We serve bottled beer at technology events and want a small drink-serving mobile robot that drives among standing guests.
We need one robot a year, the first for our next show.

1. Carry six capped 355 ml long-neck bottles, each 61 mm across and 240 mm tall, 3.5 kg in all.
2. Take orders by radio. Present any one bottle (0.6 kg) standing at least 50 mm above the others, within 12 s of the order once the robot has stopped.
3. Turn on the spot within a 400 mm circle, and stay under 500 mm tall while driving loaded, so that it fits between guests and under bar tables.
4. Weigh no more than 5.5 kg empty, so that one person can lift it onto a stage.
5. Drive at 0.4 m/s or more on hard indoor floors, up and down 1 in 12 ramps, and over cable strips 5 mm high.
6. Run for 2 hours on a charge, at 12 V and about 15 W on average. Charging must not need anything taken apart.
7. Feel contact across its whole front and stop. Hitting a table leg at full speed must not damage it.
8. Never drive off a step or stage edge, forwards or backwards.
9. Anyone nearby must be able to cut all motion by hand. Releasing that control must not restart anything.
10. Dripping bottles must not stop it.
11. We must be able to change the battery or main fuse at the venue with hand tools, leaving the bottle holder in place.

The designer's answer:

**What the party floor asks**

Loaded, the robot weighs 4.8 + 3.5 = 8.3 kg, or 81 N. A 1 in 12 ramp takes 81 / 12 = 6.8 N. At 0.45 m/s it carries ½ × 8.3 × 0.45² = 0.84 J into a table leg. One robot a year pays for no tooling, so most pieces are cut from sheet, printed or turned.

**Presenting one bottle out of six**

1. *A turning rack over one lift.* Six fixed places with six lifts would need five more motors with screws, 5 × 0.12 = 0.6 kg, against 0.28 kg for one rack motor. The front lift would also stand where the battery lies. So six places sit on an 83.5 mm radius and turn over one lift at the rear. Guide holes of 65 mm leave 2 mm round each bottle and 18.5 mm between holes. With a bottle raised 60 mm, both guide discs still hold its straight body.

2. *Weight on the rim, not the spindle.* Three neighbouring bottles tip the rack with 5.7 N × (83.5 + 2 × 41.75) mm = 0.95 N m. On two bearings 5 mm apart that is 190 N each, and 0.01 mm of play becomes 0.25 mm at the rim. Three ball transfers at 122 mm radius carry the rack instead, and a 6 mm spindle centres it. A lone bottle can overhang the line between two balls by 22.5 mm; 0.58 kg × 22.5 mm is well below the rack's own 0.8 kg × 61 mm.

3. *Five to one at the rack.* Its inertia is about 3.5 × 0.0835² + 0.006 = 0.03 kg m². Reaching 90°/s in 0.25 s takes 0.19 N m, and ball friction about 42 N × 0.05 × 0.122 m = 0.26 N m. A 0.4 N m stepper on the axis would stall. Through a 20-tooth pinion and a 100-tooth gear it is rated at 1.2 N m, and one step moves a bottle 0.5 mm. The lift's rod has 7.6 mm round it in each 28 mm seat hole.

4. *A screw that holds by itself.* Bottle and carriage weigh 0.7 kg, about 7 N, against a rated 30 N. A belt would need current or a brake to hold the bottle. The 2 mm lead on a 6.35 mm screw has a slope of 2 / (π × 6.35) = 0.10, so friction should hold it with the motor asleep. A slippery acetal nut may rub no harder than that, so this is to be tested; if the bottle sinks, the lift needs a nut that rubs harder, such as bronze, because the stop button would cut any holding current. The rod travels 68 mm, from 2 mm below the rack floor to 60 mm above its top face. The rack turns only when the home switch reports the lift down.

**Keeping the tyres loaded under a tall cargo**

5. *Two sprung drive wheels between three casters.* Two fixed wheels and one rear caster would be simpler. But braking at 1.7 m/s² with the mass about 180 mm up shifts the load 180 × 1.7 / 9.8 = 31 mm forward, and guests empty the places in any order. A nose caster stops that tipping; with five wheels on the floor, the driven ones must be sprung.

6. *Arm pivots low and far ahead,* 84 mm before the axle and 22 mm up. The 17 N spring, 54 mm above the pivot, gives 17 × 54 / 84 = 11 N at the tyre, and arm and motor add about 3 N. Traction changes that load by only 22/84 of itself. At a friction of 0.6 the pair pulls 20 N forward and brakes with 14 N. A stronger spring would unload the casters and make backward tipping easier.

7. *Wheel drive.* The ramp needs 6.8 × 0.036 / 2 = 0.12 N m a wheel; each gearmotor is rated at 0.45 N m. At 120 rpm the 72 mm tyre gives 0.45 m/s.

**Meeting feet, table legs and edges**

8. *A floating front bumper.* It slides back 5 mm or turns 0.8° on three pegs, and a finger on each half swings a lever out of an optical switch. The arc is about 318 mm wide, longer than the printer's bed, so two PETG halves join on an aluminium tie. Eight rubber buffers back them. Two infrared rangers slow the robot before contact.

9. *Floor sensors.* Two look down ahead of the drive wheels. Two in the nose lean forward and see the floor 63 mm ahead of the nose wheel's contact. Two on the side frames' tails look down 14 mm behind the rear casters' contact.

**Power, drips and the stop button**

10. *Stop.* The button stands at 144 mm radius on the 330 mm deck, clear of the rack's 126 mm radius. It breaks the supply to all motors through a relay that closes only on a new start pulse. Logic stays alive.

11. *Supply and leads.* A 12 V, 3.3 Ah NiMH pack lies low in the front frame, with the main board above it under a hood held by magnets. Each kind of lead has its own plug. Nothing electric turns with the rack, so no slip ring is needed.

**Making**

- Laser-cut acrylic: deck, rack floor and caster plate 6 mm, guide discs 3 mm. Tab slots have round ends, because a sharp corner would start a crack.
- Laser-cut aluminium: motor plate, battery door, bumper tie. The motor plate's two spigot holes are reamed in one jig, since they set the gear mesh.
- Printed PETG: frames, arms, rims, bumper halves, levers, hood. Pivot bores are drilled to size.
- Turned: aluminium columns, posts, wheel hubs and bearing housing; steel spindle and rack hub; brass push rod; acetal bush.
- Hobbed: acetal gear, aluminium pinion.
- Coiled: arm and lever springs in stainless wire.
- Etched and soldered: main and port boards.
- Bought: motors, casters, tyres, bearings, ball transfers, battery, sensors, switches, fasteners.

**Assembly and service**

1. Fit nose caster, rangers, switches and buffers to the front frame, then screw on the side frames.
2. Lift each wheel module into its fork, drive its shoulder screw from outside and hook the spring.
3. Build casters and lift on the clear plate; bolt it under the side frames.
4. Join the bumper halves, lower them onto the pegs and fit the levers.
5. Fit main board and posts, then the deck with its rack drive.
6. Lower the rack onto its spindle and tighten one set screw.
7. Slide in the hood from the front; fit battery and door.

For service, the hood comes off without tools to reach the fuse and plugs. Two screws under the robot open the battery door.

**Check against the brief**

The model below still lacks a way over cable strips from rest under 5, the guard and softer bumper under 7, nose sensors that see further under 8, the brakes under 9 and the flap and seals under 10; all of them hold up its release. Nor does it include the controller's software: the speed and braking limits below must still be written.

1. Six bottles, 3.5 kg: met. Six 65 mm holes take the 61 mm bottles, and three balls rated at 10 kg each carry 4.3 kg with the rack. The front ball, 81 mm ahead of the deck's posts, bends it with 14 × 81 / (86 × 6² / 6) = 2.2 MPa, or three times that at a screw hole, against about 10 MPa for acrylic under lasting load.
2. Radio orders: met, through a Bluetooth module under the deck. Present one bottle: 60 mm against 50 mm, met. Lowering, half a turn and raising take 3.4 + 2 + 3.4 = 8.8 s of the 12 s, plus the time to speed up and slow down; to be tested.
3. Size: met. The bumper's nose sweeps a 345 mm circle, against 400 mm, and the caps stand 426 mm high, against 500 mm. The guard and the longer bumper stroke under 7 must keep within 400 mm.
4. Mass: 4.8 kg by estimate; to be weighed. The guard, brakes and other parts still to be added, with any gain from larger caster wheels, may weigh 0.7 kg in all. That makes 5.5 kg with nothing to spare, so each must be weighed before it is chosen; loaded, the robot then comes to 9.0 kg.
5. Speed: the motors reach 0.45 m/s, but whether the cap under 8 can stay at 0.4 m/s on the level is to be tested; down ramps and among furniture it is 0.2 m/s, missed. Ramp pull: met, 20 N forward and 14 N backward against 9.0 × 9.8 / 12 = 7.4 N. Backward tipping is estimated to start at 10° with three bottles at the rear; to be tested. The ramp leaves 9.8 × (tan 10° − 1/12) = 0.9 m/s² of that, so the controller holds starts, and braking while backing, to 0.5 m/s². Cable strips: to be tested at speed, missed from rest. The tyre can rise 5.8 mm and the arms clear the floor by 7.5 mm, but a loaded robot that creeps would stick: with about 30 N on it, the 40 mm nose wheel needs 30 × √(20² − 15²) / 15 = 26 N to climb 5 mm, against 20 N of pull. It needs larger caster wheels, or a controller that takes a run at the strip.
6. Run time: 12 × 3.3 / 15.2 = 2.6 h, or 2.4 h with the brakes still to be added. The 15.2 W draw, 0.2 W of it for the rear floor sensors, is to be tested. Charging through the side jack: met.
7. Contact: missed at the edges, where the deck reaches 6 mm beyond the bumper on each side, and above the bumper's top edge at 60 mm, where nothing feels a touch. A touch-sensing guard, wider than the deck, must rise from there to the caps, clear of the rangers' view. It must leave the stop button within anyone's reach and come off by hand to let the hood out. Table leg at full speed: missed. The halves are estimated to reach half their strength at 0.24 m/s and all of it at 0.45 m/s, so a setting in the controller holds the robot to 0.2 m/s wherever there is furniture. Full speed needs softer buffers and a longer stroke, for the guard too where it stands out beyond the bumper, worked out for ½ × 9.0 × 0.45² = 0.91 J. Rangers can miss a thin leg.
8. Edges forwards: to be tested. At 0.45 m/s and 14 / 9.0 = 1.56 m/s² braking would take 0.45² / (2 × 1.56) = 65 mm against the 63 mm available, and only 41 mm remain while the nose wheel still points forward after backing, so the controller caps speed at 0.4 m/s (51 mm), and at 0.3 m/s (29 mm) until that wheel has swung round. That leaves 12 mm, or 0.03 s, to react. Down a 1 in 12 ramp braking drops to 1.56 − 9.8 / 12 = 0.74 m/s² and 0.4 m/s would take 108 mm, so the controller reads a tilt sensor on the main board and holds the robot to 0.2 m/s there (27 mm). To reach 0.4 m/s there, the nose sensors must see more than 108 mm ahead of the wheel's contact. Backwards: to be tested. After driving forward the rear casters touch the floor 104 mm behind the drive axle, and would be first over an edge. The rear floor sensors look down 118 mm behind the axle. Backing is held to 0.1 m/s, which stops in 10 mm and leaves 118 − 104 − 10 = 4 mm, or 0.04 s, to react. Nothing looks behind the drive wheels, which stand further out, so the robot may back only along its own track.
9. Hand stop: it cuts all motor power and restarts nothing, met. Staying put on a ramp: missed, as the wheels have no brake and the gearmotors' own friction is not known to hold them. Each wheel needs a spring-applied brake that closes when the relay drops and holds 0.25 N m, nearly twice the 7.4 × 0.036 / 2 = 0.13 N m that the ramp asks. Only 2.2 mm lie between arm and wheel hub, so its place has still to be worked out. The two may draw 4.8 W to open, so they must stay open on half voltage, at a quarter of that; with 0.2 W for the rear floor sensors this leaves 12 × 3.3 / 16.4 = 2.4 h of run time.
10. Drips: to be tested. The hood is open at the back for the leads, and the deck has an 8 mm lead hole and a 2.5 mm gap round the motor spacer, which the motor plate covers only in part. The hood needs a flap at its back, and both openings in the deck need seals.
11. Battery and fuse: met, with two screws for the door and none for the hood; the rack stays on.

design.py (build123d, millimetres) builds the pieces and their assembly, and ends with product, the parts list, where each made piece names the folder of its shop programs. Its other words: bodies: what moves as one, the first standing still; joins: how the copies of a body hold; joints: a tree, each at 0 in the pose drawn; stops: copies that meet at the end of a range; couples: gears, screws, belts and cables; followers: pushed along until they touch; rolls: how it runs on the floor; springs: their two ends; cables: drawn only; order: each copy with the way it comes from, and how far; show: about six seconds of the product at work; along: threaded on before the wire is fixed; carries: the load of its use; yearly: how many are made in a year; spec: the ratings, loads, sizes and flows of such a product; drives: what moves each axis; tools: tool points with their payload. Part 1 of 3:

FILE: design.py
"""Drink-serving floor robot: a sprung two-wheel chassis, a six-place bottle carousel, and a lift that offers one bottle."""

from math import acos, atan2, cos, degrees, hypot, pi, radians, sin, sqrt, tan

from build123d import *


# Sizes are in the robot's own frame: x forward, y to its left, z up, the drive axle over the origin.
HEADING = 30
ROBOT = Rot(0, 0, HEADING)
HANDS = (-1, 1)  # right, left

# Screw holes
M3_CLEAR, M4_CLEAR, M8_CLEAR = 3.4, 4.5, 8.4
PITCH = {3: 0.5, 4: 0.7}
HEAD_CLEAR, M4_HEAD_CLEAR, M4_HEAD_SINK = 7, 8.5, 2.6  # room for M3 and M4 button heads
M3_WASHER_T, M4_WASHER_T, WIDE_WASHER_T, M8_WASHER_T = 0.5, 0.8, 1, 2
TAPPING_SMALL, TAPPING_LARGE = 2.3, 3.4  # pilots for 2.9 and 4.2 screws
PAN_HEAD_H = 0.83  # of the screw's diameter
DRILL_POINT = 118

# Deck
DECK_D, DECK_T, DECK_TOP = 330, 6, 160
DECK_UNDER = DECK_TOP - DECK_T
ROD_D = 6.35  # 1/4 inch bar: posts, guide rod and lower columns
POST_FOOT = 62
POSTS = [(-87.5, -133), (-87.5, 133), (40, -43), (40, 43)]
POST_THREAD, COLUMN_THREAD = 10, 12
STRIP_R, STRIP_W, STRIP_T, STRIP_ARC = 152, 8, 6, 45
STRIP_ANGLES = (231, 315, 117, 45)
LEAD_HOLE, LEAD_HOLE_D = (-107, -74), 8
CLIPS, CLIP_REACH, CLIP_DROP = [(-40, -87), (48, -99), (94, -79)], 9, 3
RADIO_AT, RADIO_TURN, RADIO_PITCH = (-134, 22), 103, 27
STOP_R, STOP_ANGLE, STOP_HOLE = 144, 82, 16.2
BALL_R, BALL_ANGLES, BALL_D, BALL_EARS = 122, (234, 354, 114), 15.9, 27

# Rack
PLACES, PLACE_R, GUIDE_HOLE, SEAT_HOLE = 6, 83.5, 65, 28
RACK_D, RACK_GAP, FLOOR_T, GUIDE_T = 252, 19, 6, 3
COLUMN_R, LOWER_L, UPPER_L, UPPER_AF = 113, 101.6, 63.5, 7.938
FLOOR_UNDER = DECK_TOP + RACK_GAP
FLOOR_TOP = FLOOR_UNDER + FLOOR_T
MIDDLE_UNDER = FLOOR_TOP + LOWER_L
TOP_UNDER = MIDDLE_UNDER + GUIDE_T + UPPER_L
LABEL_R, LABEL = 38, (22, 24, 0.2)
BOTTLE_D, BOTTLE_H, BOTTLE_PLACES, CRIMPS = 61, 240, (180, 300, 60), 21

# Rack drive
MODULE, GEAR_TEETH, PINION_TEETH, BACKLASH = 1, 100, 20, 0.1
GEAR_T, GEAR_SCREW_R, GEAR_SCREW_ANGLE = 10, 31.5, 307
GEAR_UNDER = FLOOR_UNDER - GEAR_T
GEAR_CENTRES = MODULE * (GEAR_TEETH + PINION_TEETH) / 2
PINION_UNDER, PINION_HUB_D, PINION_HUB_L, PINION_L, PINION_BORE = 163, 15, 6.5, 15, 5
DRIVE_ANGLE, PLATE_T, PLATE_W, PLATE_ENDS = 274, 2.28, 48, (-22, 107)
PLATE_SCREWS = [(u, hand * 17.5) for u in (27, 98) for hand in HANDS]
NEMA17, NEMA17_L, NEMA17_HOLES, NEMA14, NEMA14_L, NEMA14_HOLES, NEMA_PILOT = 42.3, 38, 31, 35.2, 20, 26, 22
NEMA17_SHAFT, SPACER_D, SPACER_T, SPACER_SPIGOT_D, SPIGOT_L = 24, 50.8, 6, 25, 2  # the spacer keeps the shaft's tip under the rack
HUB_D, HUB_TOP, HUB_SCREW_Z, HUB_SCREW_ANGLE, HUB_FLANGE_D, HUB_FLANGE_T, HUB_NOSE_D = 12, 199, 192, 150, 15, 2, 8.5
SPINDLE_D, SPINDLE_TOP = 6, 202
BEARING_D, BEARING_W, BEARING_GRIP = 15, 5, 0.006  # 696, on a k5 shaft in an N7 seat
SPINDLE_HEAD_T, SPINDLE_SEAT_D, SPINDLE_SHANK_D = 2, SPINDLE_D + BEARING_GRIP, SPINDLE_D - 0.02
HOUSING_D, HOUSING_L, HOUSING_THROAT, HOUSING_SPIGOT_D, HOUSING_SCREW_R = 31, 11, 13, 18, 12
INDEX_R, INDEX_ANGLE, INDEX_BLOCK, HALL_PITCH = 104, 190, (26, 12, 10), 17
MAGNET_D, MAGNET_T = 6, 3

# Lift
LIFT_X, LIFT_DOWN, LIFT_UP, LIFT_LEAD, LIFTED = -PLACE_R, 28, 40, 2, 20
DISC_D, DISC_T, DISC_UNDER = 64, 5, 95
NUT_D, NUT_T, NUT_BODY_D, NUT_BODY_L, NUT_SCREW_R, LEAD_SCREW_D, LEAD_SCREW_TOP = 25.4, 4, 12.7, 8, 9.5, 6.35, 145
FOOT_T, FOOT_BORE = 7, 11
FOOT_UNDER = DISC_UNDER + DISC_T + NUT_T
PUSH_D, PUSH_L, PUSH_BORE, PUSH_BORE_L = 12.7, FLOOR_TOP + LIFTED - FOOT_UNDER, 7.5, 71
BUSH_D, BUSH_FLANGE_D, BUSH_FLANGE_T, BUSH_BORE, BUSH_TAIL = 18, 24, 6, 13, 3
CIRCLIP_GROOVE_D, CIRCLIP_GROOVE_W, CIRCLIP_T, CIRCLIP_Z = 17, 1.3, 1.2, 1.5  # DIN 471, from the bush's lower end
GUIDE_OFFSET, HOME_OFFSET = 23, 25

# Caster frame
CASTER_X, CASTER_Y, CASTER_TURNS = -86, 62, (116, 258)
CASTER = dict(wheel=50, width=20, height=61, trail=18, crown=32)
NOSE_X, NOSE = 129.5, dict(wheel=40, width=16, height=51, trail=11, crown=28)
STEM_L = 20  # M8
CLEAR_T, CLEAR_UNDER, CLEAR_X, CLEAR_Y = 6, CASTER["height"], (-104, -46), 100
CLEAR_TOP = CLEAR_UNDER + CLEAR_T
CLEAR_BOLTS_X, CLEAR_BOLT_Y = (-76, -55), 93
UPRIGHT_X, UPRIGHT_Y, UPRIGHT_W, UPRIGHT_TAB, UPRIGHT_SCREWS = -75, 78, 52, 20, 36
UPRIGHT_THREAD = 12
WINDOW_W, WINDOW_H, WINDOW_Z = 20, 34, 106
TIE_BOLT_X, TIE_BOLTS_Z = -87, (73.5, 84.5)

# Wheels and their trailing arms
WHEEL_D, WHEEL_W, WHEEL_Y, RIM_D = 72, 18, 124, 61
AXLE_Z = WHEEL_D / 2
WEB_Y, WEB_T, WHEEL_SCREWS, WHEEL_SCREW_R, WHEEL_SCREW_ANGLE = 135, 4, 5, 15, 94
WHEEL_HUB_Y, WHEEL_HUB_D, WHEEL_FLANGE_D, WHEEL_FLANGE_T, WHEEL_PILOT_D, WHEEL_SET_Y = 114, 16, 37, 5, 12, 119
GEARHEAD_D, GEARMOTOR_L, GEARHEAD_DROP, GEARHEAD_SCREW_R, AXLE_D, AXLE_L = 37, 70, 7, 15.5, 6, 22
ARM_Y, ARM_T, ARM_TOP = 107.4, 4.4, 79
PIVOT, RISE, DROOP = (84, 22), 4, 8.5  # low and far ahead, so that driving and braking change the tyre's load little
FORK_Y, RISE_STOP_Z = 97, 70
EYE_D, EYE_T, EYE_BACK = 2.2, 2.4, 3  # thin enough for the spring's hook to go round
SHOULDER_D, SHOULDER_L, SHOULDER_BORE, PIVOT_BOSS_D, END_PLAY = 8, 20, 8.1, 16, 0.2  # ISO 7379
INSERT_D, INSERT_L = 7, 10  # M6
ARM_SPRING_X, ARM_SPRING_Y, ARM_SPRING_Z = (-8, 59), 104, 76
ARM_WIRE = 0.9
HOOK_X = [x + way * (EYE_BACK - (EYE_D - ARM_WIRE) / 2) for x, way in zip(ARM_SPRING_X, (-1, 1))]  # where the hooks' wire lies in the two eyes
ARM_SPRING = dict(wire=ARM_WIRE, outer=5.5, active_coils=51, free_length=57, fitted_length=HOOK_X[1] - HOOK_X[0], ends="hooks")  # wound open, without initial tension
DROP_SWITCH, DROP_LEAD_HOLE = (-32.5, 33), (-28, 94)

# Side frames
WALL = 3
FRAME_Y, FRAME_WALL, FRAME_UNDER, FRAME_TOP = 86, 5, 13, 75
WELL_REAR, WELL_FRONT, TAIL_Y, TAIL_TOP, LEDGE_Y = -45, 46, 110, 89, 100
WELL_WINDOW_Y, WELL_WINDOW_Z = (115, 126), (62, 69)
BAND_R, BAND_UNDER, BAND_TOP, BAND_KINK_X, BAND_END_Y = 164, 41, 62, 18, 150
SHELF_T, RIGHT_TAIL_X, HEEL_X, BED_TURN = 4, -116, -131, 45
FRAME_NOSE, CHEEK_TOP, FRAME_SCREWS, FRAME_PEG, FRAME_PEG_D = 97, 55, [(57, 26), (87, 46)], (66, 46), 6
PORT_ANGLE, JACK_W, JACK_L, JACK_Z, SOCKET_Z = 244.5, 13, 14, 56.5, 70.5
PORT_R, PORT_BOARD, PORT_BOARD_Z, PORT_SCREW_PITCH, PORT_SCREW_Z = 151, (30, 30), 62, 22, 68
JACK_TAGS, JACK_SLOT = [(0, 0, 0), (0, -4.7, 0), (-4.7, -2.4, 90)], (3, 1)  # pin, sleeve and shunt: x, y, turn
DIN_PINS, DIN_PIN_HOLE = [(hand * 3.35, JACK_W / 2 - back) for back in (8.5, 11) for hand in HANDS], 0.9  # mini-DIN 4
DIN_LEGS, DIN_LEG_HOLE = [(x, JACK_W / 2 - back) for x, back in ((-6.75, 5.5), (0, 4.7), (6.75, 5.5))], 2.3  # its shield
PORT_LEADS, PORT_LEAD_Z, TAG_L = (4.5, 1.5, -1.5, -4.5), 49, 3
SWITCH_ANGLE, SWITCH_Z = 112, 52.5
SIDE_SENSOR_AT = (55, 120.6, 76)
REAR_SENSOR_AT = (-107, TAIL_Y, 48)  # it sees the floor at x = -118, behind the rear casters' contact at -104

# Front frame
BATTERY, BATTERY_X, BATTERY_UNDER = (44, 115, 46), 71.5, 21  # two rows of five sub-C cells, 23 x 43
BAY_X, BAY_Y, BAY_UNDER, BAY_TOP = 94, 58, 18, 67
DOOR_T, DOOR_SCREW_Y, PAD = 1.9, 68, (40, 90, 4)
NOSE_DECK_UNDER, NOSE_DECK_T, NOSE_DECK_Y, NOSE_CUP_D = 43, 5, 82, 36
NOSE_DECK_TOP, NOSE_CUP_TOP = NOSE_DECK_UNDER + NOSE_DECK_T, NOSE["height"] + NOSE_DECK_T
UPSTAND_X, UPSTAND_T, RANGER_Y, RANGER_Z, RANGER_PITCH, RANGER_PLUG = 137, 4, 34, 72.5, 37, 16.5
NOSE_SENSOR_AT, NOSE_SENSOR_TILT = (136, 42, 24), 50  # it sees the floor at x = 182, ahead of the nose caster

# Floating bumper and its levers
BUMPER_X, BUMPER_R, BUMPER_UNDER, BUMPER_TOP, BUMPER_ANGLES = 6, 166.5, 22, 60, (0.1, 74)
BUMPER_STROKE, BUMPER_TURN, BUMPER_FLOAT, BUMPER_TAIL_Y = 5, 0.8, 0.4, 159
BUMPER_GUIDE, BUMPER_PEG, BUMPER_PEG_D, GUIDE_PEG_H = (153, 0), (114, 74), 6, 2.8
TIE_T, TIE_OUTLINE, TIE_SCREWS = 2.28, [(145, 8), (159, 8), (158, 29), (168, 29), (171, 8)], [(x, hand * y) for hand in HANDS for x, y in ((164.5, 14), (163, 24))]
BUMPER_WALL, BUMPER_SKIRT = 4, 14  # the wall is thicker where it meets the buffers, and its skirt tapers to WALL
NECK_END_Y, TIE_HEAD_CLEAR, NECK_FILLET, FLANGE_FILLET = RANGER_Y + 50, 6.5, 15, 6  # the flange's neck and its inside corners
BUFFER_D, BUFFER_T, BUFFER_ANGLES = 10, 3, (10, 19, 34, 62)  # the second backs the flange's neck, the last sits on the side frame
BUFFER_R, BUFFER_Z = BUMPER_R - BUMPER_WALL - BUFFER_T, NOSE_DECK_UNDER + BUFFER_D / 2 + 0.5
LIP_R, LIP_ANGLE, LIP_TOP = 158, 37, 54
LEVER_PIVOT, LEVER_ANGLE, LEVER_W, LEVER_T, LEVER_BOSS_D = (4, 94), 25, 8, 3, 5.8
LEVER_BLOCK, LEVER_BLOCK_L, LEVER_BLOCK_W, LEVER_VANE, LEVER_SWING = 114, 12, 6, 131, 2.8  # along the lever
RAMP_ANGLE, FINGER_R = 32.5, 4  # the ramp turns a push from ahead or from the side into the lever's swing
LEVER_SPRING_Z, SEAT_DEPTH, OPTO_PITCH, VANE_EDGE = 60, 2, 19, 1.5
LEVER_SPRING = dict(wire=0.4, outer=6, active_coils=6, free_length=22, fitted_length=16, ends="closed")

# Main board and its hood
BOARD_T, BOARD_UNDER = 1.6, 81
BOARD_OUTLINE = [(50, 108), (111, 119), (144, 76), (151, 58)]  # the left half; its corners are cut back to R 163, behind the pressed bumper
BOARD_TOP = BOARD_UNDER + BOARD_T
BOARD_SCREWS = [(x, hand * y) for x, y in ((84, 81), (128, 56)) for hand in HANDS]
BOARD_PEGS, BOARD_HOLE = [(75, hand * 83) for hand in HANDS], 3.2
BOARD_RESTS_Y = (-45, -12, 28, 56)  # under the rear plugs
BOARD_SLOT = (104, 42, 10)  # x, length, width
HOOD_TOP, HOOD_WALL = 108, 1.6
HOOD_BASE = [(51, 105), (74, 105), (128, 82), (150, 40)]
HOOD_ROOF = [(51, 85), (65, 85), (108, 67), (127, 31)]
HOOD_MAGNET_Z = BOARD_TOP + PAN_HEAD_H * 2.9  # on the heads of the board's screws
REAR_SOCKETS_X, FRONT_SOCKET_X, FRONT_PITCH, PLUG_TOP = 57, 117, 2, 90
REAR_SOCKETS = {"right motor": -79, "right encoder": -66, "port": -51, "lift motor": -36, "rack motor": -19.5, "index": -5, "home": 5.5,
                "battery": 17.5, "switch": 28.5, "stop": 40, "radio": 53, "left encoder": 66, "left motor": 79}
FRONT_LOOM = ["ranger", "bump", "nose", "side"]  # each side's leads in the front plug, from the middle outward

UP, DOWN, FORWARD, LEFTWARD, RIGHTWARD = (0, 0, 1), (0, 0, -1), (1, 0, 0), (0, 1, 0), (0, -1, 0)
STANDING = (Align.CENTER, Align.CENTER, Align.MIN)
SIDE = Plane((0, 0, 0), x_dir=(1, 0, 0), z_dir=(0, -1, 0))  # x forward, z up; its normal is -y


def polar(r, angle):
    return r * cos(radians(angle)), r * sin(radians(angle))


def ring(r, count, start=0):
    return [polar(r, start + k * 360 / count) for k in range(count)]


def square(pitch, x=0):
    return [(x + a * pitch / 2, b * pitch / 2) for a in HANDS for b in HANDS]


def swung(point, centre, angle):
    dx, dy = point[0] - centre[0], point[1] - centre[1]
    x, y = polar(hypot(dx, dy), degrees(atan2(dy, dx)) + angle)
    return centre[0] + x, centre[1] + y


def spots(place, points):
    """Points of a turned or shifted frame, in the frame that it stands in."""
    return [tuple((place * Pos(*p)).position)[:2] for p in points]


def both_sides(half):
    return half + [(x, -y) for x, y in reversed(half)]


# Features that every piece is built from; each acts on the BuildPart that is open
def block(xs, ys, zs, mode=Mode.ADD, place=Location()):
    with Locations(place * Pos(*(sum(v) / 2 for v in (xs, ys, zs)))):
        Box(*(abs(v[1] - v[0]) for v in (xs, ys, zs)), mode=mode)


def boss(start, way, d, length, mode=Mode.ADD):
    with Locations(Plane(start, z_dir=way)):
        Cylinder(d / 2, length, align=STANDING, mode=mode)


def bore(start, way, d, length):
    boss(start, way, d, length, Mode.SUBTRACT)


def lead_in(start, way, d, size=0.5):
    """A chamfer at the mouth of a bore."""
    turned([(0, 0), (d / 2 + size, 0), (d / 2, size), (0, size)], Mode.SUBTRACT, Plane(start, z_dir=way).location)


def peg(start, way, d, length):
    turned([(0, 0), (d / 2, 0), (d / 2, length - 0.4), (d / 2 - 0.4, length), (0, length)], place=Plane(start, z_dir=way).location)


def slab(points, span, plane=Plane.XY, mode=Mode.ADD):
    with BuildSketch(plane.offset(span[0])) as outline:
        Polygon(*points, align=None)
    extrude(outline.sketch, span[1] - span[0], dir=plane.z_dir, mode=mode)


def side_slab(points, ys, mode=Mode.ADD):
    slab(points, (-ys[1], -ys[0]), SIDE, mode)


def slot(a, b, width, span, plane=Plane.XY, mode=Mode.SUBTRACT):
    with BuildSketch(plane.offset(span[0])) as outline:
        with Locations(((a[0] + b[0]) / 2, (a[1] + b[1]) / 2)):
            SlotCenterToCenter(hypot(b[0] - a[0], b[1] - a[1]), width, rotation=degrees(atan2(b[1] - a[1], b[0] - a[0])))
    extrude(outline.sketch, span[1] - span[0], dir=plane.z_dir, mode=mode)


def turned(profile, mode=Mode.ADD, place=Location()):
    """A profile of (radius, z), revolved."""
    with BuildSketch(Plane.XZ) as outline:
        Polygon(*profile, align=None)
    revolve(place * outline.sketch, Axis.Z.located(place), mode=mode)


def drilled(start, way, d, depth):
    """A blind hole that ends in the drill's point."""
    turned([(0, 0), (d / 2, 0), (d / 2, depth), (0, depth + d / 2 / tan(radians(DRILL_POINT / 2)))], Mode.SUBTRACT, Plane(start, z_dir=way).location)


def tap_drill_depth(size, depth):
    return depth + 3 * PITCH[size]


def tapped(start, way, size, depth):
    drilled(start, way, size - PITCH[size], tap_drill_depth(size, depth))
    bore(start, way, size, depth)


def holes(points, d):
    with Locations(*points):
        Circle(d / 2, mode=Mode.SUBTRACT)


def gear_outline(teeth):
    """Involute teeth of 20 degrees, one of them on +x."""
    pitch_r = MODULE * teeth / 2
    base_r, tip_r, root_r = pitch_r * cos(radians(20)), pitch_r + MODULE, pitch_r - 1.25 * MODULE
    involute = lambda r: tan(acos(min(base_r / r, 1))) - acos(min(base_r / r, 1))
    half = lambda r: degrees((pi * MODULE / 2 - BACKLASH) / (2 * pitch_r) + involute(pitch_r) - involute(r))
    with BuildSketch() as outline:
        with BuildLine():
            for k in range(teeth):
                mid, step = k * 360 / teeth, 360 / teeth
                for way in HANDS:
                    ThreePointArc(*(polar(r, mid + way * half(r)) for r in (root_r, pitch_r, tip_r)))
                Line(polar(tip_r, mid - half(tip_r)), polar(tip_r, mid + half(tip_r)))
                Line(polar(root_r, mid + half(root_r)), polar(root_r, mid + step - half(root_r)))
        make_face()
    return outline.sketch


# Frames of the sub-assemblies
DRIVE = Rot(0, 0, DRIVE_ANGLE)
INDEX = Rot(0, 0, INDEX_ANGLE) * Pos(INDEX_R, 0) * Rot(0, 0, 90)
HOME = Pos(LIFT_X, HOME_OFFSET)
RADIO = Pos(*RADIO_AT) * Rot(0, 0, RADIO_TURN)
PORT = Rot(0, 0, PORT_ANGLE)
SWITCH = Rot(0, 0, SWITCH_ANGLE)
BALLS = [Rot(0, 0, a) * Pos(BALL_R, 0) * Rot(0, 0, 90) for a in BALL_ANGLES]


def lever_frame(hand):
    return Pos(LEVER_PIVOT[0], hand * LEVER_PIVOT[1]) * Rot(0, 0, -hand * LEVER_ANGLE)


def buffer_frame(angle):
    """About the centre of the bumper's arc when it is pushed right in."""
    return Pos(BUMPER_X - BUMPER_STROKE, 0) * Rot(0, 0, angle)


def pair(pitch):
    return [(hand * pitch / 2, 0) for hand in HANDS]


COLUMNS = ring(COLUMN_R, PLACES, 180 / PLACES)
GEAR_SCREWS = ring(GEAR_SCREW_R, 3, GEAR_SCREW_ANGLE)
HOUSING_SCREWS = ring(HOUSING_SCREW_R, 3)
NUT_SCREWS = ring(NUT_SCREW_R, 3, 60)
WHEEL_SCREW_SPOTS = ring(WHEEL_SCREW_R, WHEEL_SCREWS)
GEARHEAD_HOLES = [(x, z - GEARHEAD_DROP) for x, z in ring(GEARHEAD_SCREW_R, 6, 180)]  # 37D face, from the axle
GEARHEAD_SCREWS = GEARHEAD_HOLES[:4]  # the two beside the shaft lie behind the hub
GUIDE_ROD = (LIFT_X + GUIDE_OFFSET, 0)
UPRIGHT_SPOTS = [(UPRIGHT_X + x, hand * UPRIGHT_Y) for hand in HANDS for x, _ in pair(UPRIGHT_SCREWS)]
CLEAR_BOLTS = [(x, hand * CLEAR_BOLT_Y) for hand in HANDS for x in CLEAR_BOLTS_X]
BALL_SCREWS = [p for place in BALLS for p in spots(place, pair(BALL_EARS))]
INDEX_SCREWS, HOME_SCREWS, RADIO_SCREWS = spots(INDEX, pair(HALL_PITCH)), spots(HOME, pair(HALL_PITCH)), spots(RADIO, pair(RADIO_PITCH))
DECK_TAPS = BALL_SCREWS + spots(DRIVE, PLATE_SCREWS) + INDEX_SCREWS
INDEX_MAGNET = polar(INDEX_R, INDEX_ANGLE)
DROP_MAGNET = swung(DROP_SWITCH, PIVOT, -DROOP)  # it faces the switch when the wheel hangs
DROP_SCREWS = spots(Pos(*DROP_SWITCH), pair(HALL_PITCH))
BUMPER_PEGS = [(BUMPER_PEG[0], hand * BUMPER_PEG[1], BUMPER_TOP + BUMPER_FLOAT) for hand in HANDS] + [(*BUMPER_GUIDE, BUMPER_TOP + GUIDE_PEG_H)]


# ---- Rack
def make_guide_disc():
    with BuildPart() as part:
        with BuildSketch():
            Circle(RACK_D / 2)
            holes(ring(PLACE_R, PLACES), GUIDE_HOLE)
            holes(COLUMNS, M4_CLEAR)
        extrude(amount=GUIDE_T)
    return part.part


def make_rack_floor():
    with BuildPart() as part:
        with BuildSketch():
            Circle(RACK_D / 2)
            holes(ring(PLACE_R, PLACES), SEAT_HOLE)
            holes(COLUMNS + GEAR_SCREWS, M4_CLEAR)
            holes([(0, 0)], HUB_D + 0.4)
        extrude(amount=FLOOR_T)
        drilled((*INDEX_MAGNET, 0), UP, MAGNET_D + 0.1, MAGNET_T)
        for x, y in COLUMNS:  # the heads lie sunk, to pass over the ball cups
            bore((x, y, 0), UP, M4_HEAD_CLEAR, M4_HEAD_SINK)
    return part.part


def standoff(length, size, depth, across_flats=None):
    with BuildPart() as part:
        with BuildSketch():
            RegularPolygon(across_flats / 2, 6, major_radius=False) if across_flats else Circle(ROD_D / 2)
        extrude(amount=length)
        tapped((0, 0, 0), UP, size, depth)
        tapped((0, 0, length), DOWN, size, depth)
    return part.part


def make_lower_column():
    return standoff(LOWER_L, 4, COLUMN_THREAD)


def make_upper_column():
    return standoff(UPPER_L, 4, COLUMN_THREAD, UPPER_AF)


def make_rack_gear():
    with BuildPart() as part:
        extrude(gear_outline(GEAR_TEETH), GEAR_T, dir=UP)
        bore((0, 0, 0), UP, HUB_D, GEAR_T)
        for x, y in GEAR_SCREWS:
            bore((x, y, 0), UP, 4, GEAR_T)
    return part.part


HUB_L, HUB_SHOULDER = HUB_TOP - DECK_TOP, GEAR_UNDER - DECK_TOP
HUB_PROFILE = [(HUB_NOSE_D / 2, 0), (HUB_NOSE_D / 2, HUB_SHOULDER - HUB_FLANGE_T), (HUB_FLANGE_D / 2, HUB_SHOULDER - HUB_FLANGE_T), (HUB_FLANGE_D / 2, HUB_SHOULDER),
               (HUB_D / 2 + 0.045, HUB_SHOULDER), (HUB_D / 2 + 0.045, HUB_L - 1), (HUB_D / 2 - 1, HUB_L)]  # 0.09 tight in the gear, and knurled there


def make_rack_hub():
    with BuildPart() as part:
        turned([(0, 0), *HUB_PROFILE, (0, HUB_L)])
        bore((0, 0, 0), UP, SPINDLE_D + 0.03, HUB_L)
        bore((0, 0, HUB_SCREW_Z - DECK_TOP), FORWARD, 3, HUB_D)
    return part.part


def spigot(d, z):
    """A slip fit in a reamed hole of the motor plate, from its tip down to its shoulder at z."""
    r = d / 2 - 0.015
    return [(r - 0.4, z + SPIGOT_L), (r, z + SPIGOT_L - 0.4), (r, z)]


HOUSING_PROFILE = [*spigot(HOUSING_SPIGOT_D, HOUSING_L), (HOUSING_D / 2, HOUSING_L), (HOUSING_D / 2, 0.5), (HOUSING_D / 2 - 0.5, 0)]
SEAT_R = (BEARING_D - BEARING_GRIP) / 2
HOUSING_BORE = [(SEAT_R + 0.4, 0), (SEAT_R, 0.4), (SEAT_R, HOUSING_L), (HOUSING_THROAT / 2, HOUSING_L)]


def make_bearing_housing():
    with BuildPart() as part:
        turned([*HOUSING_PROFILE, *HOUSING_BORE, (HOUSING_THROAT / 2, HOUSING_L + SPIGOT_L)])
        for x, y in HOUSING_SCREWS:
            bore((x, y, 0), UP, 3, HOUSING_L)
    return part.part


SPINDLE_SEAT_END = SPINDLE_HEAD_T + 2 * BEARING_W
SPINDLE_L = SPINDLE_SEAT_END + SPINDLE_TOP - DECK_TOP
SPINDLE_PROFILE = [(SPINDLE_SHANK_D / 2 - 0.5, SPINDLE_L), (SPINDLE_SHANK_D / 2, SPINDLE_L - 0.5), (SPINDLE_SHANK_D / 2, SPINDLE_SEAT_END), (SPINDLE_SEAT_D / 2, SPINDLE_SEAT_END),
                   (SPINDLE_SEAT_D / 2, SPINDLE_HEAD_T), (HUB_NOSE_D / 2, SPINDLE_HEAD_T), (HUB_NOSE_D / 2, 0)]


def make_spindle():
    with BuildPart() as part:
        turned([(0, SPINDLE_L), *SPINDLE_PROFILE, (0, 0)])
    return part.part


SPACER_PROFILE = [*spigot(SPACER_SPIGOT_D, SPACER_T), (SPACER_D / 2, SPACER_T), (SPACER_D / 2, 0)]
SPACER_BORE = [(NEMA_PILOT / 2 + 0.4, 0), (NEMA_PILOT / 2 + 0.015, 0.4), (NEMA_PILOT / 2 + 0.015, SPACER_T + SPIGOT_L)]


def make_motor_spacer():
    with BuildPart() as part:
        turned([*SPACER_PROFILE, *SPACER_BORE])
        for x, y in square(NEMA17_HOLES):  # NEMA 17 face
            bore((x, y, 0), UP, M3_CLEAR, SPACER_T)
    return part.part


def make_pinion():
    with BuildPart() as part:
        extrude(Pos(0, 0, PINION_HUB_L) * gear_outline(PINION_TEETH), PINION_L - PINION_HUB_L, dir=UP)
        boss((0, 0, 0), UP, PINION_HUB_D, PINION_HUB_L)
        bore((0, 0, 0), UP, PINION_BORE + 0.02, PINION_L)
        bore((0, 0, PINION_HUB_L / 2), FORWARD, 3, PINION_HUB_D)
    return part.part


def make_motor_plate():
    with BuildPart() as part:
        with BuildSketch():
            with Locations((sum(PLATE_ENDS) / 2, 0)):
                RectangleRounded(PLATE_ENDS[1] - PLATE_ENDS[0], PLATE_W, 1.5)
            holes([(0, 0)], HOUSING_SPIGOT_D)  # these two are reamed in one jig, and set the gears' mesh
            holes([(GEAR_CENTRES, 0)], SPACER_SPIGOT_D)
            holes(PLATE_SCREWS + HOUSING_SCREWS + square(NEMA17_HOLES, GEAR_CENTRES), M3_CLEAR)  # NEMA 17 face
        extrude(amount=PLATE_T)
    return part.part


# ---- Deck
def make_deck():
    with BuildPart() as part:
        with BuildSketch():
            Circle(DECK_D / 2)
            holes([(0, 0)], HOUSING_D + 1)
            holes([polar(GEAR_CENTRES, DRIVE_ANGLE)], SPACER_D + 5)  # the rack motor passes through
            holes([(LIFT_X, 0)], BUSH_D)
            holes([LEAD_HOLE], LEAD_HOLE_D)
            holes([polar(STOP_R, STOP_ANGLE)], STOP_HOLE)
            holes(POSTS + UPRIGHT_SPOTS + CLIPS + RADIO_SCREWS + [GUIDE_ROD], M3_CLEAR)
            holes(DECK_TAPS, 3)
        extrude(amount=DECK_T)
    return part.part


def make_rim_strip():
    with BuildPart() as part:
        with BuildSketch(Plane.XZ):
            with Locations((STRIP_R, STRIP_T / 2)):
                Rectangle(STRIP_W, STRIP_T)
        revolve(revolution_arc=STRIP_ARC)
    return part.part


def make_deck_post():
    return standoff(DECK_UNDER - POST_FOOT, 3, POST_THREAD)


def make_index_block():
    with BuildPart() as part:
        with BuildSketch():
            RectangleRounded(*INDEX_BLOCK[:2], 2)
            holes(pair(HALL_PITCH), M3_CLEAR)
        extrude(amount=INDEX_BLOCK[2])
    return part.part


# ---- Lift
def make_lift_disc():
    with BuildPart() as part:
        with BuildSketch():
            Circle(DISC_D / 2)
            holes([(0, 0)], NUT_BODY_D + 0.2)
            with Locations((GUIDE_OFFSET, 0)):
                SlotCenterToCenter(1.5, ROD_D + 0.65, mode=Mode.SUBTRACT)  # the guide rod only stops it turning
            holes([(0, HOME_OFFSET)], MAGNET_D + 0.2)
            holes(NUT_SCREWS, M3_CLEAR)
            holes(spots(Pos(0, HOME_OFFSET), pair(HALL_PITCH)), M4_CLEAR)  # over the tips of the home switch's screws
            holes(square(NEMA14_HOLES), HEAD_CLEAR)  # over the motor's screws when the lift is down
        extrude(amount=DISC_T)
    return part.part


def make_rod_foot():
    with BuildPart() as part:
        turned([(FOOT_BORE / 2, 0), (NUT_D / 2, 0), (NUT_D / 2, FOOT_T), (FOOT_BORE / 2, FOOT_T)])
        for x, y in NUT_SCREWS:
            bore((x, y, 0), UP, 3, FOOT_T)
    return part.part


PUSH_PROFILE = [(FOOT_BORE / 2 - 0.3, 0), (FOOT_BORE / 2 - 0.03, 1), (FOOT_BORE / 2 - 0.03, FOOT_T), (PUSH_D / 2, FOOT_T), (PUSH_D / 2, PUSH_L - 1), (PUSH_D / 2 - 1, PUSH_L)]  # 0.06 of play in the foot, for retaining compound


def make_push_rod():
    with BuildPart() as part:
        turned([(0, 0), *PUSH_PROFILE, (0, PUSH_L)])
        drilled((0, 0, 0), UP, PUSH_BORE, PUSH_BORE_L)
    return part.part


BUSH_SEAT = BUSH_TAIL + DECK_T
BUSH_L = BUSH_SEAT + BUSH_FLANGE_T
BUSH_PROFILE = [(BUSH_D / 2 - 0.4, 0), (BUSH_D / 2 + 0.045, 0.6), (BUSH_D / 2 + 0.045, BUSH_SEAT), (BUSH_FLANGE_D / 2, BUSH_SEAT), (BUSH_FLANGE_D / 2, BUSH_L)]  # 0.09 tight in the deck


def make_rod_bush():
    with BuildPart() as part:
        turned([(BUSH_BORE / 2 + 0.5, 0), *BUSH_PROFILE, (BUSH_BORE / 2, BUSH_L), (BUSH_BORE / 2, 0.5)])
        groove, top = CIRCLIP_GROOVE_D / 2, CIRCLIP_Z + CIRCLIP_GROOVE_W
        turned([(groove, CIRCLIP_Z), (BUSH_D, CIRCLIP_Z), (BUSH_D, top), (groove, top)], Mode.SUBTRACT)
    return part.part


def make_guide_rod():
    return standoff(DECK_UNDER - CLEAR_TOP, 3, POST_THREAD)


# ---- Caster frame
def make_caster_plate():
    with BuildPart() as part:
        with BuildSketch():
            with Locations((sum(CLEAR_X) / 2, 0)):
                RectangleRounded(CLEAR_X[1] - CLEAR_X[0], 2 * CLEAR_Y, 3)
            with Locations(*((UPRIGHT_X, hand * UPRIGHT_Y) for hand in HANDS)):
                SlotCenterToCenter(UPRIGHT_TAB - 1, CLEAR_T + 0.2, mode=Mode.SUBTRACT)  # round ends, where a corner would start a crack
            holes([(CASTER_X, hand * CASTER_Y) for hand in HANDS], M8_CLEAR)
            holes(CLEAR_BOLTS, M4_CLEAR)
            holes([(LIFT_X, 0)], NEMA_PILOT + 0.2)
            holes([(LIFT_X + x, y) for x, y in NUT_SCREWS], HEAD_CLEAR)  # for the foot's screws when the lift is down
            holes(square(NEMA14_HOLES, LIFT_X) + [GUIDE_ROD], M3_CLEAR)  # NEMA 14 face
            holes(HOME_SCREWS, 3)
        extrude(amount=CLEAR_T)
    return part.part


UPRIGHT_H = DECK_UNDER - CLEAR_TOP
UPRIGHT_TAPS = [(TIE_BOLT_X - UPRIGHT_X, z - CLEAR_TOP) for z in TIE_BOLTS_Z]


def make_upright():
    with BuildPart() as part:
        with BuildSketch():
            Rectangle(UPRIGHT_W, UPRIGHT_H, align=(Align.CENTER, Align.MIN))
            Rectangle(UPRIGHT_TAB, CLEAR_T, align=(Align.CENTER, Align.MAX))
            with Locations((0, WINDOW_Z - CLEAR_TOP)):
                SlotOverall(WINDOW_H, WINDOW_W, rotation=90, mode=Mode.SUBTRACT)
            holes(UPRIGHT_TAPS, 3)
        extrude(amount=CLEAR_T)
        for x, _ in pair(UPRIGHT_SCREWS):
            tapped((x, UPRIGHT_H, CLEAR_T / 2), RIGHTWARD, 3, UPRIGHT_THREAD)
    return part.part


# ---- Wheel modules; handed pieces are drawn for the left side and mirrored
ARM_INNER, ARM_OUTER = FORK_Y + END_PLAY, ARM_Y + ARM_T
GEARHEAD = (0, AXLE_Z - GEARHEAD_DROP)


def wheel_arm(hand):
    (x, z), r, width = PIVOT, PIVOT_BOSS_D / 2, ARM_OUTER - ARM_INNER
    eye, eye_under, eye_top = ARM_SPRING_X[1], ARM_SPRING_Z - EYE_T / 2, ARM_SPRING_Z + EYE_T / 2
    neck = (WELL_FRONT - 2, 37)
    rise_stop = [swung((along, RISE_STOP_Z), PIVOT, RISE) for along in (WELL_REAR, ARM_SPRING_X[0])]
    droop_stop = [swung((WELL_FRONT + WALL, up), PIVOT, -DROOP) for up in (44, 68)]
    with BuildPart() as part:
        with BuildSketch(SIDE.offset(-ARM_OUTER)) as plate:
            Polygon((-37, 56), (-37, 44), (-20, z - r), (-8, 7.5), (8, 7.5), (20, z - r), (x, z - r), (x, z + r), neck, (-6, ARM_TOP), (-21, ARM_TOP), align=None)
            fillet(plate.vertices().filter_by(lambda v: v.X < 10), 6)
        extrude(amount=width)
        side_slab([*rise_stop, (-4, 55), neck, (neck[0], ARM_TOP), (rise_stop[0][0], ARM_TOP)], (ARM_INNER, ARM_Y), Mode.SUBTRACT)  # the horn is thin, beside the spring
        boss((x, ARM_INNER, z), LEFTWARD, PIVOT_BOSS_D, width)
        # Bell crank ahead of the wheel well: the spring pulls on its eye, and its back is the droop stop
        side_slab([(56, z + r), *droop_stop, (eye + 6.5, droop_stop[1][1]), (eye + 6.5, eye_under), (eye, eye_under), (eye, eye_top), (eye + 13, eye_top), (74, 50), (x + 4, z + 5)], (ARM_INNER, ARM_OUTER))
        bore((eye + EYE_BACK, ARM_SPRING_Y, eye_under), UP, EYE_D, EYE_T)
        bore((x, ARM_INNER, z), LEFTWARD, SHOULDER_BORE, width)
        # Seat of the gearhead, and the pocket of the wheel-drop magnet
        bore((GEARHEAD[0], ARM_Y, GEARHEAD[1]), RIGHTWARD, GEARHEAD_D + 0.5, ARM_Y - ARM_INNER)
        lead_in((GEARHEAD[0], ARM_INNER, GEARHEAD[1]), LEFTWARD, GEARHEAD_D + 0.5)
        bore((0, ARM_Y, AXLE_Z), LEFTWARD, 12.4, ARM_T)
        for along, up in GEARHEAD_SCREWS:
            bore((along, ARM_Y, AXLE_Z + up), LEFTWARD, M3_CLEAR, ARM_T)
        bore((DROP_MAGNET[0], ARM_INNER, DROP_MAGNET[1]), LEFTWARD, MAGNET_D + 0.2, MAGNET_T)
        if hand < 0:
            mirror(about=Plane.XZ, mode=Mode.REPLACE)
    return part.part


def make_right_arm():
    return wheel_arm(-1)


def make_left_arm():
    return wheel_arm(1)


WHEEL_HUB_SEAT = WEB_Y - WHEEL_HUB_Y
WHEEL_HUB_L = WHEEL_HUB_SEAT + WEB_T
WHEEL_HUB_PROFILE = [(WHEEL_HUB_D / 2 - 0.5, 0), (WHEEL_HUB_D / 2, 0.5), (WHEEL_HUB_D / 2, WHEEL_HUB_SEAT - WHEEL_FLANGE_T), (WHEEL_FLANGE_D / 2, WHEEL_HUB_SEAT - WHEEL_FLANGE_T),
                     (WHEEL_FLANGE_D / 2, WHEEL_HUB_SEAT), (WHEEL_PILOT_D / 2, WHEEL_HUB_SEAT), (WHEEL_PILOT_D / 2, WHEEL_HUB_L - 0.5), (WHEEL_PILOT_D / 2 - 0.5, WHEEL_HUB_L)]


def make_wheel_hub():
    with BuildPart() as part:
        turned([(0, 0), *WHEEL_HUB_PROFILE, (0, WHEEL_HUB_L)])
        bore((0, 0, 0), UP, AXLE_D + 0.02, WHEEL_HUB_L)
        bore((0, 0, WHEEL_SET_Y - WHEEL_HUB_Y), FORWARD, 4, WHEEL_HUB_D)
        for x, y in WHEEL_SCREW_SPOTS:
            bore((x, y, WHEEL_HUB_SEAT), DOWN, 3, WHEEL_FLANGE_T)
    return part.part


def make_wheel_rim():
    web, depth = WEB_Y - WHEEL_Y, WEB_Y + WEB_T - WHEEL_Y
    with BuildPart() as part:
        turned([(WHEEL_PILOT_D / 2 + 0.15, web), (RIM_D / 2 - WALL, web), (RIM_D / 2 - WALL, 0), (RIM_D / 2 - 0.6, 0), (RIM_D / 2, 0.6), (RIM_D / 2, depth), (WHEEL_PILOT_D / 2 + 0.15, depth)])
        for x, y in WHEEL_SCREW_SPOTS:
            bore((x, y, web), UP, M3_CLEAR, WEB_T)
        for k in range(3 * WHEEL_SCREWS):  # swept slots between the spokes
            angle = k * 120 / WHEEL_SCREWS
            slot(polar(20.5, angle), polar(24.5, angle + 12), 3.5, (web, depth))
    return part.part


# ---- Frames
def circle_x(r, y):
    return -sqrt(r * r - y * y)


def band_plan(r, end_y):
    """What lies inside the band at that radius, from the tail wall to the wheel well's front."""
    tail, kink = (circle_x(r, TAIL_Y), TAIL_Y), (BAND_KINK_X, sqrt(r * r - BAND_KINK_X ** 2))
    with BuildSketch() as plan:
        with BuildLine():
            RadiusArc(tail, kink, r)
            Polyline(kink, (WELL_FRONT + WALL, end_y), (WELL_FRONT + WALL, TAIL_Y), tail)
        make_face()
    return plan.sketch

def side_frame(hand):
    inner, front, post = FRAME_Y + FRAME_WALL, WELL_FRONT + WALL, POSTS[1]
    fork_gap, fork_face = (FORK_Y, ARM_OUTER + END_PLAY), FORK_Y + SHOULDER_L - END_PLAY
    with BuildPart() as part:
        # Band round the wheel, with a shelf behind the wheel and a solid tail
        extrude(Pos(0, 0, BAND_UNDER) * band_plan(BAND_R, BAND_END_Y), BAND_TOP - BAND_UNDER, dir=UP)
        with BuildSketch() as well:
            add(band_plan(BAND_R - WALL, BAND_END_Y - WALL))
            with Locations((post[0] + 5.5, 0)):
                Rectangle(200, 400, align=(Align.MAX, Align.CENTER), mode=Mode.SUBTRACT)
        extrude(Pos(0, 0, BAND_UNDER + SHELF_T) * well.sketch, BAND_TOP, dir=UP, mode=Mode.SUBTRACT)
        with BuildSketch() as opening:
            add(well.sketch)
            with Locations((WELL_REAR + WALL, 0)):
                Rectangle(200, 400, align=(Align.MAX, Align.CENTER), mode=Mode.SUBTRACT)
        extrude(opening.sketch, BAND_TOP, dir=UP, mode=Mode.SUBTRACT)
        # Tail wall with a flared rib at its end; the left one runs on into a heel
        tail = [(-97, TAIL_TOP), (-97, BAND_UNDER)] if hand < 0 else [(-111, 90), (-122, 86), (-124, 60), (HEEL_X, 49), (HEEL_X + 1, 32), (-84, 32), (-75, BAND_UNDER)]
        side_slab([(WELL_REAR, BAND_UNDER), (WELL_REAR, FRAME_TOP), (-56, FRAME_TOP), (-76, TAIL_TOP), *tail], (TAIL_Y, TAIL_Y + WALL))
        slab([(TAIL_Y, BAND_TOP), (TAIL_Y + 2 * WALL, BAND_TOP), (TAIL_Y + 2 * WALL, TAIL_TOP), (TAIL_Y - 5, TAIL_TOP), (TAIL_Y, TAIL_TOP - 8)], (-97, -93), Plane.YZ)
        block((-96, WELL_REAR), (FRAME_Y, TAIL_Y), (CLEAR_TOP, FRAME_TOP))  # pad on the caster plate
        block((TIE_BOLT_X - 4, TIE_BOLT_X + 4), (UPRIGHT_Y + CLEAR_T / 2, TAIL_Y), (CLEAR_TOP, TAIL_TOP - 1))  # rib against the upright
        block((WELL_REAR, WELL_REAR + WALL), (FRAME_Y, TAIL_Y + WALL), (BAND_UNDER, FRAME_TOP))
        # Inner wall, open below for the gearmotor, and its ledge
        skirt = DROP_SWITCH[1] - 7
        side_slab([(WELL_REAR, skirt), (0, skirt), (0, FRAME_UNDER), (FRAME_NOSE, FRAME_UNDER), (FRAME_NOSE, CHEEK_TOP), (76, CHEEK_TOP), (front, FRAME_TOP), (WELL_REAR, FRAME_TOP)], (FRAME_Y, inner))
        for x, z in DROP_SCREWS:
            boss((x, FRAME_Y, z), RIGHTWARD, 6, WALL)
            bore((x, inner, z), RIGHTWARD, TAPPING_SMALL, FRAME_WALL + WALL)
        slot(swung(GEARHEAD, PIVOT, -RISE), (0, 0), GEARHEAD_D + 3, (-inner, -FRAME_Y), SIDE)
        block((WELL_REAR, front), (FRAME_Y, LEDGE_Y), (FRAME_TOP - WALL, FRAME_TOP))
        bore((*DROP_LEAD_HOLE, FRAME_TOP), DOWN, 5.5, WALL)
        peg((FRAME_PEG[0], FRAME_Y, FRAME_PEG[1]), RIGHTWARD, FRAME_PEG_D, 3.5)
        # The wheel well's front wall, with its window and rib, and ways for the arm and its spring
        slab([(FRAME_Y, FRAME_UNDER), (134, FRAME_UNDER), (146, 33), (BAND_END_Y, BAND_UNDER), (BAND_END_Y, BAND_TOP), (144, 68), (135, 73), (114, FRAME_TOP), (FRAME_Y, FRAME_TOP)], (WELL_FRONT, front), Plane.YZ)
        block((WELL_FRONT, front), WELL_WINDOW_Y, WELL_WINDOW_Z, Mode.SUBTRACT)
        block((WELL_FRONT - 2, WELL_FRONT), (WELL_WINDOW_Y[0] - 2, WELL_WINDOW_Y[0]), (FRAME_UNDER, FRAME_TOP - 1))
        block((WELL_FRONT, front), (fork_gap[0] - 1, fork_gap[1] + 1), (FRAME_UNDER, BAND_UNDER + 1), Mode.SUBTRACT)
        block((WELL_FRONT, front), (ARM_SPRING_Y - 3.5, ARM_SPRING_Y + 3.5), (68, FRAME_TOP), Mode.SUBTRACT)
        # Fork for the arm's pivot
        x, z = PIVOT
        side_slab([(front, FRAME_UNDER), (FRAME_NOSE, FRAME_UNDER), (FRAME_NOSE, z + 9), (x - 9, z + 9), (front, BAND_UNDER)], (fork_gap[1] + 1, fork_face))
        block((FRAME_NOSE - 3.5, FRAME_NOSE), (inner, fork_face), (FRAME_UNDER, z + 9))
        for start, end in ((FRAME_Y, fork_gap[0]), (fork_gap[1], fork_face)):
            boss((x, start, z), LEFTWARD, PIVOT_BOSS_D + 1, end - start)
        bore((x, FRAME_Y, z), LEFTWARD, INSERT_D, FORK_Y - FRAME_Y)
        bore((x, fork_face, z), RIGHTWARD, SHOULDER_BORE, fork_face - fork_gap[1])
        # The spring's eye, on a lug whose underside stops the rising arm
        x = ARM_SPRING_X[0]
        block((x - 16, x), (FORK_Y - 1, ARM_Y - 0.6), (RISE_STOP_Z, ARM_SPRING_Z - 3))
        side_slab([(x - 16, RISE_STOP_Z), (x, RISE_STOP_Z), (x, ARM_SPRING_Z + 4), (x - 8, ARM_SPRING_Z + 4), (x - 16, ARM_SPRING_Z - 3)], (ARM_SPRING_Y - EYE_T / 2, ARM_SPRING_Y + EYE_T / 2))
        bore((x - EYE_BACK, ARM_SPRING_Y - EYE_T / 2, ARM_SPRING_Z + 0.3), LEFTWARD, EYE_D, EYE_T)
        # Lever pivot
        block((LEVER_PIVOT[0] - 4.5, LEVER_PIVOT[0] + 4.5), (FRAME_Y, LEVER_PIVOT[1] + 4.5), (FRAME_TOP - 9, FRAME_TOP))
        boss((*LEVER_PIVOT, FRAME_TOP), UP, LEVER_BOSS_D, LEVER_T + 0.4)
        bore((*LEVER_PIVOT, FRAME_TOP + LEVER_T + 0.4), DOWN, TAPPING_SMALL, 10.5)
        # Bracket for the bumper's side buffer, and the floor sensor's tab
        seat = spots(buffer_frame(BUFFER_ANGLES[-1]), [(BUFFER_R, way * (BUFFER_D / 2 + 1)) for way in HANDS])
        slab([(front, 134), (79, 134), *seat, (front, 147)], (NOSE_DECK_UNDER, LIP_TOP))
        side_slab([(front, 33), (79, NOSE_DECK_UNDER), (front, NOSE_DECK_UNDER)], (134, 138))
        x, y, z = SIDE_SENSOR_AT
        block((WELL_FRONT, x + 4), (y - 7.5, y), (z - 6, z + 4))
        block((WELL_FRONT, x - 4.2), (y, y + 2), (z - 6, z + 4))  # keeps the sensor from turning on its screw
        bore((x, y, z), RIGHTWARD, TAPPING_SMALL, 7.5)
        # Seat of the rear floor sensor, on the tail's inner face
        x, y, z = REAR_SENSOR_AT
        block((x + 4.2, x + 8), (y - 2, y + 1), (z - 6, z + 4))  # keeps this one from turning too
        bore((x, y, z), LEFTWARD, TAPPING_SMALL, 8)
        # The corners at both ends are broken
        for (x, y), way in (((FRAME_NOSE, FRAME_Y), -1), ((HEEL_X, TAIL_Y + WALL), 1)):
            slab([(x, y), (x + way * 1.5, y), (x, y - way * 1.5)], (FRAME_UNDER, TAIL_TOP), mode=Mode.SUBTRACT)
        # Screw holes
        bore((*post, BAND_UNDER), UP, M3_CLEAR, BAND_TOP)
        bore((*post, BAND_UNDER), UP, 6.5, POST_FOOT - 4 - BAND_UNDER)
        for x in CLEAR_BOLTS_X:
            bore((x, CLEAR_BOLT_Y, FRAME_TOP), DOWN, M4_CLEAR, FRAME_TOP - CLEAR_TOP)
            bore((x, CLEAR_BOLT_Y, FRAME_TOP), DOWN, M4_HEAD_CLEAR, M4_HEAD_SINK)
        for z in TIE_BOLTS_Z:
            bore((TIE_BOLT_X, TAIL_Y + WALL, z), RIGHTWARD, M3_CLEAR, TAIL_Y + WALL - UPRIGHT_Y)
        for x, z in FRAME_SCREWS:
            bore((x, FRAME_Y, z), LEFTWARD, M4_CLEAR, FRAME_WALL)
            bore((x, fork_face, z), RIGHTWARD, 9, fork_face - fork_gap[1])  # way for the screw and its driver
        if hand < 0:
            mirror(about=Plane.XZ, mode=Mode.REPLACE)
            block((-BAND_R, RIGHT_TAIL_X), (-BAND_R, 0), (BAND_UNDER, BAND_TOP), Mode.SUBTRACT)
            block((BAND_R - 2 * WALL, BAND_R + WALL), (-JACK_W / 2 - 0.3, JACK_W / 2 + 0.3), (JACK_Z - JACK_W / 2 - 0.3, BAND_TOP), Mode.SUBTRACT, PORT)
            for y, _ in pair(PORT_SCREW_PITCH):
                back = PORT_R - BOARD_T
                block((back - 9, back), (y - 3, y + 3), (BAND_UNDER, PORT_SCREW_Z + 4), place=PORT)
                bore((PORT * Pos(back, y, PORT_SCREW_Z)).position, (*polar(-1, PORT_ANGLE), 0), TAPPING_SMALL, 9)
        else:
            side_slab([(-124, 56), (-99, 61), (-99, 63.5), (-124, 58.5)], (TAIL_Y - WALL, TAIL_Y))  # ledge and lug on the heel
            block((-88, -80), (TAIL_Y - 2, TAIL_Y + WALL), (31, 37))
            block((BAND_R - 2.5, BAND_R), (-12.5, 12.5), (BAND_UNDER, BAND_TOP), place=SWITCH)
            block((BAND_R - 2 * WALL, BAND_R), (-9.6, 9.6), (SWITCH_Z - 6.45, SWITCH_Z + 6.45), Mode.SUBTRACT, SWITCH)  # rocker cut-out 19.2 x 12.9
    return part.part


def make_right_frame():
    return side_frame(-1)


def make_left_frame():
    with BuildPart() as part:  # with its heel it is longer than the printer's bed, so it is drawn along the diagonal
        add(side_frame(1), rotation=(0, 0, BED_TURN))
    return part.part


LUG_FACE = LEVER_BLOCK_W / 2 + LEVER_SPRING["fitted_length"] - 2 * SEAT_DEPTH  # lever's axis to the spring's lug
OPTO_SCREWS = [(LEVER_VANE + x, 0) for x, _ in pair(OPTO_PITCH)]
RANGER_SCREWS = [hand * RANGER_Y + y for hand in HANDS for y, _ in pair(RANGER_PITCH)]


def nose_sensor_frame(hand):
    """On the rib's outer face, z pointing outward, x forward and tilted up."""
    x, y, z = NOSE_SENSOR_AT
    along, up = polar(1, NOSE_SENSOR_TILT)
    return Plane((x, hand * y, z), x_dir=(along, 0, up), z_dir=(0, hand, 0)).location
